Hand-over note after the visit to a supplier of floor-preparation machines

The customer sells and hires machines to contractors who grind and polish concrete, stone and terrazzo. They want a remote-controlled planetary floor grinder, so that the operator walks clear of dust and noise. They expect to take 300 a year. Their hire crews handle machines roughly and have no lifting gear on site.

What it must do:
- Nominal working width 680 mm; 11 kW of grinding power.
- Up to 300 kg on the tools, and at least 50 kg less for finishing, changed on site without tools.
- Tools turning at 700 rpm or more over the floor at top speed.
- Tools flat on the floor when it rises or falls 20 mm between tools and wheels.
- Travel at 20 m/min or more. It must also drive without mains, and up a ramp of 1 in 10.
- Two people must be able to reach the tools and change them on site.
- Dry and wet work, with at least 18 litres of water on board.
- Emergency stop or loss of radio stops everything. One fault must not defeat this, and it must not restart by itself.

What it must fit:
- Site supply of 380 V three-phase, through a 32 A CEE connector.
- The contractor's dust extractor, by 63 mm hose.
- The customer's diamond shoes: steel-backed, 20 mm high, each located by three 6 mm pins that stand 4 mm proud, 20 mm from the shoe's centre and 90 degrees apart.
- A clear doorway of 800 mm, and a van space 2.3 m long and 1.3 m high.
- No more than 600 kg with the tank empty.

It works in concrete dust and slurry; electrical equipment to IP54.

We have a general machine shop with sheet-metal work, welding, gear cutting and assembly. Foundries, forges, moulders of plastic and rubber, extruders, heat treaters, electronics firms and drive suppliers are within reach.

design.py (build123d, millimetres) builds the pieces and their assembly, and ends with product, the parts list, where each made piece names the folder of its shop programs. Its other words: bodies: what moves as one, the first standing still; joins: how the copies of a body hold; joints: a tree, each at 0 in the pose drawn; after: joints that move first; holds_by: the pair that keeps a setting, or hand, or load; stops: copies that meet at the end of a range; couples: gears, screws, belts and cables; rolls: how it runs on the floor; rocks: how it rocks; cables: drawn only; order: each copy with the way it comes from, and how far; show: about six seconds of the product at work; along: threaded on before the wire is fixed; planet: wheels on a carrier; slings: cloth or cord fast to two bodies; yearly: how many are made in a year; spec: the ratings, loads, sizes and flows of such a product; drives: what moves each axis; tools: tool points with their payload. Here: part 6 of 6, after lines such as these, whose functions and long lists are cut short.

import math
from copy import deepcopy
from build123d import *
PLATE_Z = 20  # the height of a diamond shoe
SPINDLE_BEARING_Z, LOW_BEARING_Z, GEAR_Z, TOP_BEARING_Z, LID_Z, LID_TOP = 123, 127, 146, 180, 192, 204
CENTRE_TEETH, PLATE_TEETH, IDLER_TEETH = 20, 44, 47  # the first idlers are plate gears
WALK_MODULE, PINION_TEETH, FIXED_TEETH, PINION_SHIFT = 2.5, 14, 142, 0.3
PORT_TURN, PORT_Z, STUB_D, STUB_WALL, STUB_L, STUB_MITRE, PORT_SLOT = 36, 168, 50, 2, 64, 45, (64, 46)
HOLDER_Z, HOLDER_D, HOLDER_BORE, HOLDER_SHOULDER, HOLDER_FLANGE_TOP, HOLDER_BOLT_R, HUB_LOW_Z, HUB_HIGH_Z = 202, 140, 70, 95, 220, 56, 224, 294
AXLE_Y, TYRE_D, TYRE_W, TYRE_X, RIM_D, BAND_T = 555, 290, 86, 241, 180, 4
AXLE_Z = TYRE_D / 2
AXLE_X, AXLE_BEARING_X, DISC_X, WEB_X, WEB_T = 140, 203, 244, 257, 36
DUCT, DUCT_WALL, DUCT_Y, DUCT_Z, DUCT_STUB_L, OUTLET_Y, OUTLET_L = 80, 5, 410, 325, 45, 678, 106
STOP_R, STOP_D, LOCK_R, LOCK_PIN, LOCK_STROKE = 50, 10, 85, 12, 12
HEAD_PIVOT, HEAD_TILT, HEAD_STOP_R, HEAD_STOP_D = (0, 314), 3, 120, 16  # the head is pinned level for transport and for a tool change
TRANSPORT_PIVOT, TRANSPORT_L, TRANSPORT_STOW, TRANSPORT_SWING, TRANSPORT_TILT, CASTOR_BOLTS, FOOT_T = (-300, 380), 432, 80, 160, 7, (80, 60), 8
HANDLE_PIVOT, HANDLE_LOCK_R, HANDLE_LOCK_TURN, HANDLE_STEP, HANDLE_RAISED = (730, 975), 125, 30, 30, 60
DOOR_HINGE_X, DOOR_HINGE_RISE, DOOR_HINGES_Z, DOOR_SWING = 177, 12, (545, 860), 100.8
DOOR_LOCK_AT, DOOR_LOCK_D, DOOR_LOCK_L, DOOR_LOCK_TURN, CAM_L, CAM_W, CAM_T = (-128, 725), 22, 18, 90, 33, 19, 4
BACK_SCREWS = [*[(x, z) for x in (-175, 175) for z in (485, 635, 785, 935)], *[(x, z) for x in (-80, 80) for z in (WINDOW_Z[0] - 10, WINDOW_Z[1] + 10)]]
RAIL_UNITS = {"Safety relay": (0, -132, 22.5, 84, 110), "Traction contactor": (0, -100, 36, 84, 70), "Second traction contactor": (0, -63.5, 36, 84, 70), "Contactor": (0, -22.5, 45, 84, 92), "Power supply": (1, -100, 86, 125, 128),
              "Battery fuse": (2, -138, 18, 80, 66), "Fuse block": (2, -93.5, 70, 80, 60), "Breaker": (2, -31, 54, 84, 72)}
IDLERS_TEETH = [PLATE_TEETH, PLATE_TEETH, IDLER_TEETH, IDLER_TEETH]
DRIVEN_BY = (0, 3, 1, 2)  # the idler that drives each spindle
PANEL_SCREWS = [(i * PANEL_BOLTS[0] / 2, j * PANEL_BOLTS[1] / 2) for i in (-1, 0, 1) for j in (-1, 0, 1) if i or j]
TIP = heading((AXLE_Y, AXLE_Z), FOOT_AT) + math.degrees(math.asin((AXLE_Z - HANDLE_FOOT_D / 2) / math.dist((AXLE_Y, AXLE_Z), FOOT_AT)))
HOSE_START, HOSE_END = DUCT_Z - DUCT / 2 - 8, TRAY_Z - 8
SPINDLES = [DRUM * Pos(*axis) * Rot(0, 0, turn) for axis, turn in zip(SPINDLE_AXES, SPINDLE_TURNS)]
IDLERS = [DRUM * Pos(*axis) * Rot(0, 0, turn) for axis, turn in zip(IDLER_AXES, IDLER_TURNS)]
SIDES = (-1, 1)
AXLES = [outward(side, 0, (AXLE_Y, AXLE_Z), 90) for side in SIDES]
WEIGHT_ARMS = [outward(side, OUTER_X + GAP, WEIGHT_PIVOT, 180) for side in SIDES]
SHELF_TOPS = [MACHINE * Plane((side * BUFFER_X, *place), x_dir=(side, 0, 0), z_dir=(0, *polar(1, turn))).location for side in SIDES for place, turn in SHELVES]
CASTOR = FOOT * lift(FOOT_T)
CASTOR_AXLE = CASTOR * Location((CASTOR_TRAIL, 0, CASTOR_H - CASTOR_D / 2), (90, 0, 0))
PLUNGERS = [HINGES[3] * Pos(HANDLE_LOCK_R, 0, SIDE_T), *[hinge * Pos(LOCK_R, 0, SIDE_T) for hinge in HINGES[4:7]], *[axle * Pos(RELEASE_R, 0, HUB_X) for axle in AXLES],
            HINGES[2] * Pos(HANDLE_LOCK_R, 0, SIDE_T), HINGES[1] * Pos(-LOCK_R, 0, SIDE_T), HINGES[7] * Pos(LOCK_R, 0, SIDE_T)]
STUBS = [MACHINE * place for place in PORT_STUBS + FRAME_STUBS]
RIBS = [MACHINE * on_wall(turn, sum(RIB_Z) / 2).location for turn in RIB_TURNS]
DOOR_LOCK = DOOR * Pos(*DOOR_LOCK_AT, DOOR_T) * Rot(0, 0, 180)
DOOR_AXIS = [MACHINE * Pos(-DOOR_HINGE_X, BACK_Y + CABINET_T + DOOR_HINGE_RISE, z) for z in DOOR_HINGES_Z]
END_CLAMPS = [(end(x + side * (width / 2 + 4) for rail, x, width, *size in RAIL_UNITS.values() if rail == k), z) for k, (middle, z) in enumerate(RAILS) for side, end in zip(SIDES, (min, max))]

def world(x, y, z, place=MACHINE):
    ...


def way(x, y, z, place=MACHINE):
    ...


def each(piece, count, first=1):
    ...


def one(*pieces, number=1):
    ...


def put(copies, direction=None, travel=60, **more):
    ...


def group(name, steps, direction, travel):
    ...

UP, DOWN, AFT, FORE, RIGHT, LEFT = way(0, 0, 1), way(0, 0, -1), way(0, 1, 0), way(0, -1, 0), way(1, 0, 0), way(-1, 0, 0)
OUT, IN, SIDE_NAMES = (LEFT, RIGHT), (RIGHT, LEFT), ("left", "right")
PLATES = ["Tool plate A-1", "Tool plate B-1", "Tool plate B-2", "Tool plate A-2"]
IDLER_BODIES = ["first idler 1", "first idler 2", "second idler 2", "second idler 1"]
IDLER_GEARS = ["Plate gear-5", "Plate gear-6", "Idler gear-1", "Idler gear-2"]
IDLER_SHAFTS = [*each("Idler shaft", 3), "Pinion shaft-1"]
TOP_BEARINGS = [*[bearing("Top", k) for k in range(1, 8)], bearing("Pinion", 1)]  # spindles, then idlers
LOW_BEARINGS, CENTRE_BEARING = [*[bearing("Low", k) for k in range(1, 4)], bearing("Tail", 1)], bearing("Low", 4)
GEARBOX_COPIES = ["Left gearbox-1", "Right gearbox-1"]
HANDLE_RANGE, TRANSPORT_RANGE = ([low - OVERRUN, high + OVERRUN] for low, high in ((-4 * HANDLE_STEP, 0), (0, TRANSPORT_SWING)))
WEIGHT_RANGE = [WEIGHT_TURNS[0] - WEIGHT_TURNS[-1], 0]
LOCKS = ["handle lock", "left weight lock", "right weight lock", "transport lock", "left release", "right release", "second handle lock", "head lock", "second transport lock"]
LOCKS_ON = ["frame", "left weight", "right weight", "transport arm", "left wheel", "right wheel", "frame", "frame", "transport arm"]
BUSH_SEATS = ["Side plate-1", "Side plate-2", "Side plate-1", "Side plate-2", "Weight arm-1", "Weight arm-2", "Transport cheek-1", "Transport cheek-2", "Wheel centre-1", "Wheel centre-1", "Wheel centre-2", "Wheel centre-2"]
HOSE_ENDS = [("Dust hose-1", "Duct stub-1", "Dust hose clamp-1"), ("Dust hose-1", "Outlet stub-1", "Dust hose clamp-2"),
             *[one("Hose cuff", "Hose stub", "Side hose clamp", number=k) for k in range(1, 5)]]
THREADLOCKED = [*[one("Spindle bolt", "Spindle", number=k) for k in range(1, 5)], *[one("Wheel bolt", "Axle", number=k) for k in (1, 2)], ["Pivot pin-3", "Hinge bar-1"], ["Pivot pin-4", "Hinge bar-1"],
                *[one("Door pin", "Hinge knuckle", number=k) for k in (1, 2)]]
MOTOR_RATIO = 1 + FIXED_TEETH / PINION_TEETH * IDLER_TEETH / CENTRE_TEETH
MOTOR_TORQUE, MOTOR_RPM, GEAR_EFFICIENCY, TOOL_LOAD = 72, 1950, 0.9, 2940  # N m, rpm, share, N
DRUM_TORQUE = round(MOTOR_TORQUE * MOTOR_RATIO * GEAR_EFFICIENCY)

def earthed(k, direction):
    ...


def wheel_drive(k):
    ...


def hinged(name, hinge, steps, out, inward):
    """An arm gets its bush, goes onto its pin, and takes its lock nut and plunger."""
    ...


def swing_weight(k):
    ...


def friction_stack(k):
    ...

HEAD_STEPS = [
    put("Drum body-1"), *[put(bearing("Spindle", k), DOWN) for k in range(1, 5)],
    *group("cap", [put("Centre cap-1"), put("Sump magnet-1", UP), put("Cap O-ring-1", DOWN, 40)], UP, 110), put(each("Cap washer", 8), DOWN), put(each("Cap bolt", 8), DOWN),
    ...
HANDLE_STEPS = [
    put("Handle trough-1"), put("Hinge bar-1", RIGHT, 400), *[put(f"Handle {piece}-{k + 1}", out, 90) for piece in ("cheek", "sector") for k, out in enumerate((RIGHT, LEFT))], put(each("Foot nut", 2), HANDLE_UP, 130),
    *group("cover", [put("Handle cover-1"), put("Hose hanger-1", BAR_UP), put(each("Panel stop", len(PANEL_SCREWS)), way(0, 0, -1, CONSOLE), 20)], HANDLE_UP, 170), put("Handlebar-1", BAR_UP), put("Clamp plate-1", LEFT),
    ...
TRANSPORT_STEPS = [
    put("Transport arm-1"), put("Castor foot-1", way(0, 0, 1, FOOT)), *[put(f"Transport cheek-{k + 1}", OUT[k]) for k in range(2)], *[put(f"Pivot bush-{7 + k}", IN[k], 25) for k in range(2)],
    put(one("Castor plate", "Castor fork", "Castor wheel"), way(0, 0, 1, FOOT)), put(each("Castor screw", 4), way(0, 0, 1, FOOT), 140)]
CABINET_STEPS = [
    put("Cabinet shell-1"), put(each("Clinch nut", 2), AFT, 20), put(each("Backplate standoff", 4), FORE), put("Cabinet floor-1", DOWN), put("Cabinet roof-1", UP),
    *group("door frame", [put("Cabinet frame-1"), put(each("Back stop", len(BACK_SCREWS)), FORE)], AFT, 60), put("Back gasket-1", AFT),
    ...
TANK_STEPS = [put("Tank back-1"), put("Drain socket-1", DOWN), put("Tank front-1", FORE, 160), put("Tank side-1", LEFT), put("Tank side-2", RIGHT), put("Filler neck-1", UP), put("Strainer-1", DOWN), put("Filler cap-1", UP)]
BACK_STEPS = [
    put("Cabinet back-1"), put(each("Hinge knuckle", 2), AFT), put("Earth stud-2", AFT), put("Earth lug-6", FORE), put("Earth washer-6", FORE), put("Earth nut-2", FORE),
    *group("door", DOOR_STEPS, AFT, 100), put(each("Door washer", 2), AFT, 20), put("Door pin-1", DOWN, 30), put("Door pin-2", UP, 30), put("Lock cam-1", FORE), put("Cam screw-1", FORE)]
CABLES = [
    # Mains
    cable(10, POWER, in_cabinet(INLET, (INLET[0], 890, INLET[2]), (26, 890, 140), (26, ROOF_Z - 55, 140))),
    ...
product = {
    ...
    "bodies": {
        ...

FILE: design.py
        "rotor": [*one("Main rotor", "Coupling spider", "Coupling key", "Input shaft", "Central gear", "Input bearing inner"), *each("Coupling hub", 2), *each("Coupling screw", 2), "Gear key-9", CENTRE_BEARING[0]],
        **{name: [IDLER_SHAFTS[k], IDLER_GEARS[k], f"Gear key-{k + 5}", TOP_BEARINGS[k + 4][0], LOW_BEARINGS[k][0], *one("Grease plate", "Pinion sleeve") * (k == 3)] for k, name in enumerate(IDLER_BODIES)},
        **{f"plate {k + 1}": [PLATES[k], *one("Cushion", "Drive flange", "Spindle V-ring", "End cap", "Flange O-ring", "Spindle washer", "Spindle bolt", "Spindle", "Flange key", "Gear key", "Plate gear", "Spindle bearing inner", "Top bearing inner", number=k + 1),
                              *[copy for piece, count in (("Pot magnet", 3), ("Magnet screw", 3), ("Shoe pin", 9), ("Cushion bush", 6), ("Cushion washer", 6), ("Cushion bolt", 3), ("Plate bolt", 3))
                                for copy in each(piece, count, k * count + 1)]] for k in range(4)},
        **{f"{name} axle": one("Axle", "Hollow shaft", "Axle bearing inner", "Axle circlip", "Axle key", "Disc key", "Drive disc", "Wheel washer", "Wheel bolt", number=k + 1) for k, name in enumerate(SIDE_NAMES)},
        **{f"{name} wheel": [*one("Tyre", "Wheel rim", "Wheel centre", number=k + 1), *each("Rim screw", 6, 6 * k + 1), *each("Pivot bush", 2, 9 + 2 * k), f"Plunger body-{5 + k}"] for k, name in enumerate(SIDE_NAMES)},
        **{f"{name} weight": [f"Weight arm-{k + 1}", f"Weight-{k + 1}", *each("Weight screw", 3, 3 * k + 1), f"Grab handle-{k + 1}", *each("Grab screw", 2, 2 * k + 1), f"Pivot bush-{5 + k}", f"Plunger body-{2 + k}"] for k, name in enumerate(SIDE_NAMES)},
        "transport arm": [*one("Transport arm", "Castor foot", "Castor plate"), *each("Castor screw", 4), *each("Transport cheek", 2), *each("Pivot bush", 2, 7), *each("Stop screw", 2), "Plunger body-4", "Plunger body-9"],
        "castor fork": ["Castor fork-1"], "castor wheel": ["Castor wheel-1"],
        "handle": [*one("Hinge bar", "Handle trough", "Handle cover", "Hose hanger", "Handlebar", "Clamp plate", "Panel gasket", "Control panel", "Screen", "Key selector", "Start button", "Emergency stop", "Speed knob"),
                   *[copy for piece in ("Handle sector", "Handle cheek", "Handle foot", "Foot nut", "Grip", "Grommet", "Clamp half", "Clamp screw") for copy in each(piece, 2)],
                   *each("Panel screw", len(PANEL_SCREWS)), *each("Panel stop", len(PANEL_SCREWS)), *each("Screen screw", 4), *each("Ring nut", 4), *each("Pivot pin", 2, 3)],
        "door": [*one("Cabinet door", "Door gasket", "Door lock", "Door lock nut", "Fan", "Fan filter", "Earth stud", "Earth nut"), *each("Door lug", 2), *each("Fan screw", 4), *one("Earth lug", "Earth washer", number=5)],
        "door lock": one("Lock spindle", "Lock cam", "Cam screw"),
        **{name: [f"Plunger pin-{k + 1}"] for k, name in enumerate(LOCKS)},
    },
    "joins": [
        # MIG welds; the tank is TIG welded, and so is the handlebar, with 309L filler
        *[[first, second, "weld"] for first, others in {
            "Deck-1": [*each("Pivot lug", 2), "Gear guard-1", "Shroud top-1"], "Gear guard-1": ["Seal collar-1"], "Shroud wall-1": ["Shroud top-1", *each("Hose stub", 2), *each("Shroud rib", len(RIBS))],
            **{f"Side plate-{k + 1}": [*one("Tray", "Cross duct", "Bumper", "Foot bar"), f"Drive guard-{k + 1}", f"Hose stub-{k + 3}", *each("Buffer shelf", 2, 2 * k + 1)] for k in range(2)},
            "Cross duct-1": ["Duct stub-1"], "Tray-1": ["Outlet stub-1"], "Bumper-1": each("Transport lug", 2), "Transport arm-1": ["Castor foot-1", *each("Transport cheek", 2)],
            "Handle trough-1": [*one("Handlebar", "Handle cover", "Clamp plate"), *each("Handle cheek", 2), *each("Foot nut", 2)], "Hinge bar-1": [*each("Handle sector", 2), *each("Handle cheek", 2)], "Handle cover-1": ["Hose hanger-1"],
            "Cabinet shell-1": one("Cabinet floor", "Cabinet roof"), "Cabinet frame-1": one("Cabinet shell", "Cabinet floor", "Cabinet roof"), "Cabinet back-1": each("Hinge knuckle", 2), "Cabinet door-1": each("Door lug", 2),
            "Tank back-1": ["Tank front-1", *each("Tank side", 2), "Drain socket-1"], "Tank front-1": [*each("Tank side", 2), "Filler neck-1"]}.items() for second in others],
        *[[first, second, "press"] for first, others in {
            "Drum body-1": [*each("Spindle bearing outer", 4), *each("Dowel", 2)], "Drum lid-1": one("Input seal", "Pinion seal"), "Motor hub-1": each("Hub bearing outer", 2),
            "Input shaft-1": ["Input bearing inner-1", CENTRE_BEARING[0]], "Pinion sleeve-1": ["Pinion shaft-1"], "Gear guard-1": ["Dust seal-1"], **{f"Drive flange-{k}": [f"Spindle V-ring-{k}"] for k in range(1, 5)},
            **{f"Spindle-{k}": one("Spindle bearing inner", "Top bearing inner", number=k) for k in range(1, 5)}, **{f"Seal housing-{k}": [f"Spindle seal-{k}"] for k in range(1, 5)},
            **{shaft: [TOP_BEARINGS[k + 4][0], LOW_BEARINGS[k][0]] for k, shaft in enumerate(IDLER_SHAFTS)},
            **{f"Axle-{k}": one("Axle bearing inner", "Disc key", "Axle key", number=k) for k in (1, 2)},  # push fits, j6 and P9
            **{f"Axle flange-{k}": [f"Axle bearing outer-{k}"] for k in (1, 2)}, **{f"Pivot bush-{k + 1}": [seat] for k, seat in enumerate(BUSH_SEATS)}, "Handlebar-1": each("Grip", 2),
            "Cabinet shell-1": [*each("Backplate standoff", 4), *each("Clinch nut", 2)], "Rear plate-1": each("Clinch nut", 2, 3), "Handle cover-1": each("Panel stop", len(PANEL_SCREWS)), "Cabinet door-1": ["Earth stud-1"], "Cabinet back-1": ["Earth stud-2"],
            "Cabinet frame-1": each("Back stop", len(BACK_SCREWS)), "Mains inlet-1": ["Inlet cap-1"], "Backplate-1": each("Board standoff", 4)}.items() for second in others],
        # Each hose is pushed onto its stub and has a clip round it
        *[join for hose, stub_copy, clip in HOSE_ENDS for join in ([stub_copy, hose, "press"], [clip, hose, "clamp"])],
        *[[f"Hose cuff-{k + 1}", f"{SIDE_NAMES[k % 2].capitalize()} hose-1", "glue"] for k in range(4)],
        ["Shroud wall-1", "Skirt-1", "press"], ["Skirt strap-1", "Skirt-1", "tie"],  # the strap's cam buckle draws the skirt tight on the wall
        *[[f"DIN rail-{rail + 1}", f"{name}-1", "snap"] for name, (rail, *rest) in RAIL_UNITS.items()], *[[f"DIN rail-{k // 2 + 1}", f"End clamp-{k + 1}", "snap"] for k in range(len(END_CLAMPS))],
        *[["Cabinet shell-1", vent, "snap"] for vent in each("Outlet filter", 2)],
        ["Centre cap-1", "Sump magnet-1", "glue"], ["Cabinet frame-1", "Back gasket-1", "glue"], ["Cabinet door-1", "Door gasket-1", "glue"], ["Handle cover-1", "Panel gasket-1", "glue"],
        ["Drum body-1", "Drum lid-1", "glue"], ["Drum lid-1", "Wear ring-1", "glue"],  # flange sealant, which keeps the oil in and the dust out, and parts again when the screws are out
        *[[*pair, "glue"] for pair in THREADLOCKED],  # medium threadlocker; every other screw of the head, wheels and weights gets it too
        *[[*one("Tyre", "Wheel rim", number=k), "glue"] for k in (1, 2)],  # vulcanised by the wheel's maker
    ],
    "joints": [
        {"name": "head pivot", "type": "hinge", "on": "frame", "moves": "head", "at": world(0, *HEAD_PIVOT), "axis": RIGHT, "range": [-HEAD_TILT, HEAD_TILT], "after": {"head lock": LOCK_STROKE},
         "holds_by": ["Plunger pin-8", "Pivot lug-2"]},  # at work the pin is out, and the floor sets the head
        {"name": "drum", "type": "hinge", "on": "head", "moves": "drum", "at": world(0, 0, HUB_LOW_Z), "axis": UP},
        {"name": "rotor", "type": "hinge", "on": "drum", "moves": "rotor", "at": world(0, 0, GEAR_Z), "axis": UP},
        *[{"name": name, "type": "hinge", "on": "drum", "moves": name, "at": world(0, 0, GEAR_Z, place), "axis": UP} for name, place in [*zip(IDLER_BODIES, IDLERS), *[(f"plate {k + 1}", SPINDLES[k]) for k in range(4)]]],
        *[{"name": f"{name} wheel", "type": "hinge", "on": "frame", "moves": f"{name} axle", "at": world(0, 0, AXLE_BEARING_X, AXLES[k]), "axis": RIGHT} for k, name in enumerate(SIDE_NAMES)],
        *[{"name": f"{name} freewheel", "type": "hinge", "on": f"{name} axle", "moves": f"{name} wheel", "at": world(0, 0, WEB_X, AXLES[k]), "axis": RIGHT, "after": {f"{name} release": LOCK_STROKE},
           "holds_by": [f"Plunger pin-{k + 5}", f"Drive disc-{k + 1}"]} for k, name in enumerate(SIDE_NAMES)],
        {"name": "handle", "type": "hinge", "on": "frame", "moves": "handle", "at": world(0, *HANDLE_PIVOT), "axis": RIGHT, "range": HANDLE_RANGE, "after": {"rock": TIP, "handle lock": LOCK_STROKE, "second handle lock": LOCK_STROKE},
         "holds_by": ["Plunger pin-1", "Handle sector-1"]},
        *[{"name": f"{name} weight", "type": "hinge", "on": "frame", "moves": f"{name} weight", "at": world(0, 0, 0, WEIGHT_ARMS[k]), "axis": RIGHT, "range": WEIGHT_RANGE, "after": {"rock": TIP, f"{name} weight lock": LOCK_STROKE},
           "holds_by": [f"Plunger pin-{k + 2}", f"Side plate-{k + 1}"]} for k, name in enumerate(SIDE_NAMES)],
        {"name": "transport arm", "type": "hinge", "on": "frame", "moves": "transport arm", "at": world(0, *TRANSPORT_PIVOT), "axis": RIGHT, "range": TRANSPORT_RANGE, "after": {"transport lock": LOCK_STROKE, "second transport lock": LOCK_STROKE},
         "holds_by": ["Plunger pin-4", "Transport lug-1"]},
        {"name": "door", "type": "hinge", "on": "frame", "moves": "door", "at": world(0, 0, 0, DOOR_AXIS[0]), "axis": UP, "range": [0, DOOR_SWING], "after": {"rock": TIP, "door lock": DOOR_LOCK_TURN}, "holds_by": ["Lock cam-1", "Cabinet back-1"]},
        {"name": "door lock", "type": "hinge", "on": "door", "moves": "door lock", "at": world(0, 0, 0, DOOR_LOCK), "axis": AFT, "range": [0, DOOR_LOCK_TURN], "holds_by": ["Lock spindle-1", "Door lock-1"]},  # its key comes out only when it is shut
        {"name": "castor swivel", "type": "hinge", "on": "transport arm", "moves": "castor fork", "at": world(0, 0, 12, CASTOR), "axis": way(0, 0, 1, CASTOR), "holds_by": "load"},
        {"name": "castor wheel", "type": "hinge", "on": "castor fork", "moves": "castor wheel", "at": world(0, 0, 0, CASTOR_AXLE), "axis": way(0, 0, 1, CASTOR_AXLE)},
        *[{"name": name, "type": "slide", "on": body, "moves": name, "at": world(0, 0, 0, place), "axis": way(0, 0, 1, place), "range": [0, LOCK_STROKE], "holds_by": one("Plunger pin", "Plunger body", number=k + 1)}
          for k, (name, body, place) in enumerate(zip(LOCKS, LOCKS_ON, PLUNGERS))],  # each plunger's own spring holds it in, and its rest position holds it out
    ],
    "stops": [
        *[{"joint": joint, "at": end, "between": pair} for joint, ends, pair in (
            ("head pivot", (-HEAD_TILT, HEAD_TILT), ["Head stop screw-1", "Pivot lug-1"]), ("handle", HANDLE_RANGE, ["Friction screw-2", "Handle sector-1"]),
            ("transport arm", TRANSPORT_RANGE, ["Stop screw-1", "Transport lug-1"]), ("door", [DOOR_SWING], ["Cabinet door-1", "Side plate-1"]), ("door lock", (0, DOOR_LOCK_TURN), ["Lock spindle-1", "Door lock-1"])) for end in ends],
        *[{"joint": f"{name} weight", "at": end, "between": [f"Buffer-{2 * k + n + 1}", f"Weight-{k + 1}"]} for k, name in enumerate(SIDE_NAMES) for n, end in enumerate(WEIGHT_RANGE)],
        *[{"joint": name, "at": end, "between": one("Plunger pin", "Plunger body", number=k + 1)} for k, name in enumerate(LOCKS) for end in (0, LOCK_STROKE)],
    ],
    "couples": [
        {"follows": IDLER_BODIES[3], "drive": "drum", "ratio": FIXED_TEETH / PINION_TEETH, "between": ["Pinion shaft-1", "Fixed gear-1"], "planet": True},
        {"follows": IDLER_BODIES[0], "drive": IDLER_BODIES[3], "ratio": -IDLER_TEETH / PLATE_TEETH, "between": [IDLER_GEARS[0], IDLER_GEARS[3]]},
        {"follows": "rotor", "drive": IDLER_BODIES[0], "ratio": -PLATE_TEETH / CENTRE_TEETH, "between": ["Central gear-1", IDLER_GEARS[0]]},
        {"follows": IDLER_BODIES[1], "drive": "rotor", "ratio": -CENTRE_TEETH / PLATE_TEETH, "between": [IDLER_GEARS[1], "Central gear-1"]},
        {"follows": IDLER_BODIES[2], "drive": IDLER_BODIES[1], "ratio": -PLATE_TEETH / IDLER_TEETH, "between": [IDLER_GEARS[2], IDLER_GEARS[1]]},
        *[{"follows": f"plate {k + 1}", "drive": IDLER_BODIES[idler], "ratio": -IDLERS_TEETH[idler] / PLATE_TEETH, "between": [f"Plate gear-{k + 1}", IDLER_GEARS[idler]]} for k, idler in enumerate(DRIVEN_BY)],
    ],
    "drives": [
        # One motor turns the drum and the four plates. The drum gets this torque only when it is blocked; at work the plates take nearly all
        {"joint": "drum", "by": ["Main motor-1", "Main rotor-1"], "rated": DRUM_TORQUE, "peak": round(1.5 * DRUM_TORQUE), "speed": round(6 * MOTOR_RPM / MOTOR_RATIO)},
        *[{"joint": f"{name} wheel", "by": [GEARBOX_COPIES[k], f"Hollow shaft-{k + 1}"], "rated": 100, "peak": 150, "speed": 180, "brake": True} for k, name in enumerate(SIDE_NAMES)],
    ],

    "tools": [{"on": plate, "at": world(0, 0, PLATE_Z, place), "payload_kg": 0.75} for plate, place in zip(PLATES, SPINDLES)],  # three diamond shoes each
    "slings": [["Left hose-1", "frame", "head"], ["Right hose-1", "frame", "head"]],  # hoses that flex as the head tilts, and carry no load
    "rolls": {"along": [0, -1, 0], "wheels": [["left wheel", "Tyre-1"], ["right wheel", "Tyre-2"]]},
    "rocks": {"axis": RIGHT, "centre": world(0, AXLE_Y, AXLE_Z), "range": [0, TIP]},
    "cables": CABLES,
    "order": [
        put("Tray-1"), put("Side plate-1", LEFT), put(one("Cross duct", "Bumper", "Foot bar"), RIGHT), put("Side plate-2", RIGHT), *[put(f"Hose stub-{k + 1}", way(0, 0, 1, STUBS[k])) for k in (2, 3)],
        *[put(each("Buffer shelf", 2, 2 * k + 1), OUT[k]) for k in range(2)], put(one("Duct stub", "Outlet stub"), DOWN, 110), put(each("Transport lug", 2), FORE), put(each("Drive guard", 2), DOWN),
        put(["Pivot bush-1", "Pivot bush-3"], RIGHT, 30), put(["Pivot bush-2", "Pivot bush-4"], LEFT, 30),
        *[put(each(piece, 2, 2 * k + 1), IN[k]) for k in range(2) for piece in ("Cable clip", "Clip screw")], *earthed(2, DOWN), *earthed(3, DOWN),
        *[step for k, seat in enumerate(SHELF_TOPS) for step in group(f"buffer {k + 1}", [put(f"Buffer-{k + 1}"), put(f"Buffer nut-{k + 1}", way(0, 0, -1, seat))], way(0, 0, 1, seat), 30)],
        *[step for k, name in enumerate(SIDE_NAMES) for step in hinged(f"{name} weight", 5 + k, swing_weight(k), OUT[k], IN[k])],
        put(one("Pump", "Water valve"), DOWN), put(each("Pump screw", 6), DOWN), put([*each("Front lamp", 2), "Mist nozzle-1"], FORE), put([*each("Lamp nut", 2), "Nozzle nut-1"], AFT, 20),
        *group("cabinet", CABINET_STEPS, UP, 750), put(each("Cabinet screw", 4), DOWN, 30),
        put("Battery-1", path=[way(0, 0, 58), way(0, 400, 0)]), put(each("Battery screw", 4), DOWN, 30),
        *group("tank", TANK_STEPS, UP, 550), put(each("Tank foot screw", 2), UP, 30), put(each("Tank lip screw", 2), FORE, 30),
        {"group": "back", "steps": BACK_STEPS}, put("@back", path=[way(0, 20, 0), way(0, 0, 65), way(0, 250, 0)]), put(each("Back screw", len(BACK_SCREWS)), AFT, 20),
        *wheel_drive(0), *wheel_drive(1),
        {"group": "rear", "steps": [put("Rear plate-1"), put(each("Clinch nut", 2, 3), FORE), put("Light bar-1", AFT), put(each("Light bar screw", 2), AFT)]}, put("@rear", path=[way(0, 3, 0), way(0, 0, -400)]), put(each("Rear screw", 8), AFT),
        put("Dust hose-1", in_place="threaded"), put(each("Dust hose clamp", 2), in_place="opened"),
        *group("head", HEAD_STEPS, DOWN, 820), put("Pivot pin-1", LEFT), put("Pivot pin-2", RIGHT),
        *[put(f"Pivot nut-{k + 1}", path=[way(-side * 10, 0, 0), way(0, 0, 110), way(side * 250, 0, 0)]) for k, side in enumerate(SIDES)],
        put("Head stop screw-1", LEFT), put("Head stop screw-2", RIGHT), put(one("Plunger body", "Plunger pin", number=8), RIGHT),
        *[put(f"Hose cuff-{k + 1}", way(0, 0, 1, place), 34) for k, place in enumerate(STUBS)],
        put(one("Left hose", "Right hose"), in_place="threaded"), put(each("Side hose clamp", 4), in_place="opened"), put("Skirt-1", in_place="wound"), put("Skirt strap-1", in_place="tied"),
        *group("handle", HANDLE_STEPS, AFT, 200), put("Pivot pin-3", LEFT), put("Pivot pin-4", RIGHT), *friction_stack(0), *friction_stack(1),
        put(one("Plunger body", "Plunger pin"), RIGHT), put(one("Plunger body", "Plunger pin", number=7), LEFT),
        *group("transport wheel", TRANSPORT_STEPS, FORE, 120),
        *[step for k, side in enumerate(SIDES) for step in (put(f"Pivot pin-{7 + k}", OUT[k], 45), put(f"Pivot nut-{5 + k}", path=[way(-side * 10, 0, 0), way(0, -90, 0)]), put(f"Stop screw-{k + 1}", OUT[k]),
                                                            put(one("Plunger body", "Plunger pin", number=4 + 5 * k), OUT[k]))],
        put("Motor hood-1", UP, 150), *[put(each("Hood screw", 2, 2 * k + 1), OUT[k], 20) for k in range(2)],
    ],
    "show": [
        {"move": {"drum": 60}, "seconds": 0.8},
        {"move": {"rock": TIP}, "seconds": 1.3},
        {"move": dict.fromkeys(("head lock", "handle lock", "second handle lock"), LOCK_STROKE), "seconds": 0.2},
        {"move": {"handle": -HANDLE_RAISED}, "seconds": 0.7},
        {"move": dict.fromkeys(("handle lock", "second handle lock"), 0), "seconds": 0.2},
        {"move": {"drum": 420, "roll": 500}, "seconds": 3, "steady": True},
    ],
    "spec": {"grams": 545000, "size": [708, None, None], "volts": 380, "watts": 11000, "ip": 54,
             "loads": [{"on": PLATES[0], "newtons": TOOL_LOAD / 4, "way": UP}, {"joint": "drum", "newton_metres": DRUM_TORQUE}],
             "flows": [{"of": "air", "in": world(0, 0, STUB_L / 2, place), "out": world(0, OUTLET_Y, HOSE_END + 35), "bore": 44} for place in STUBS[:2]]},
}
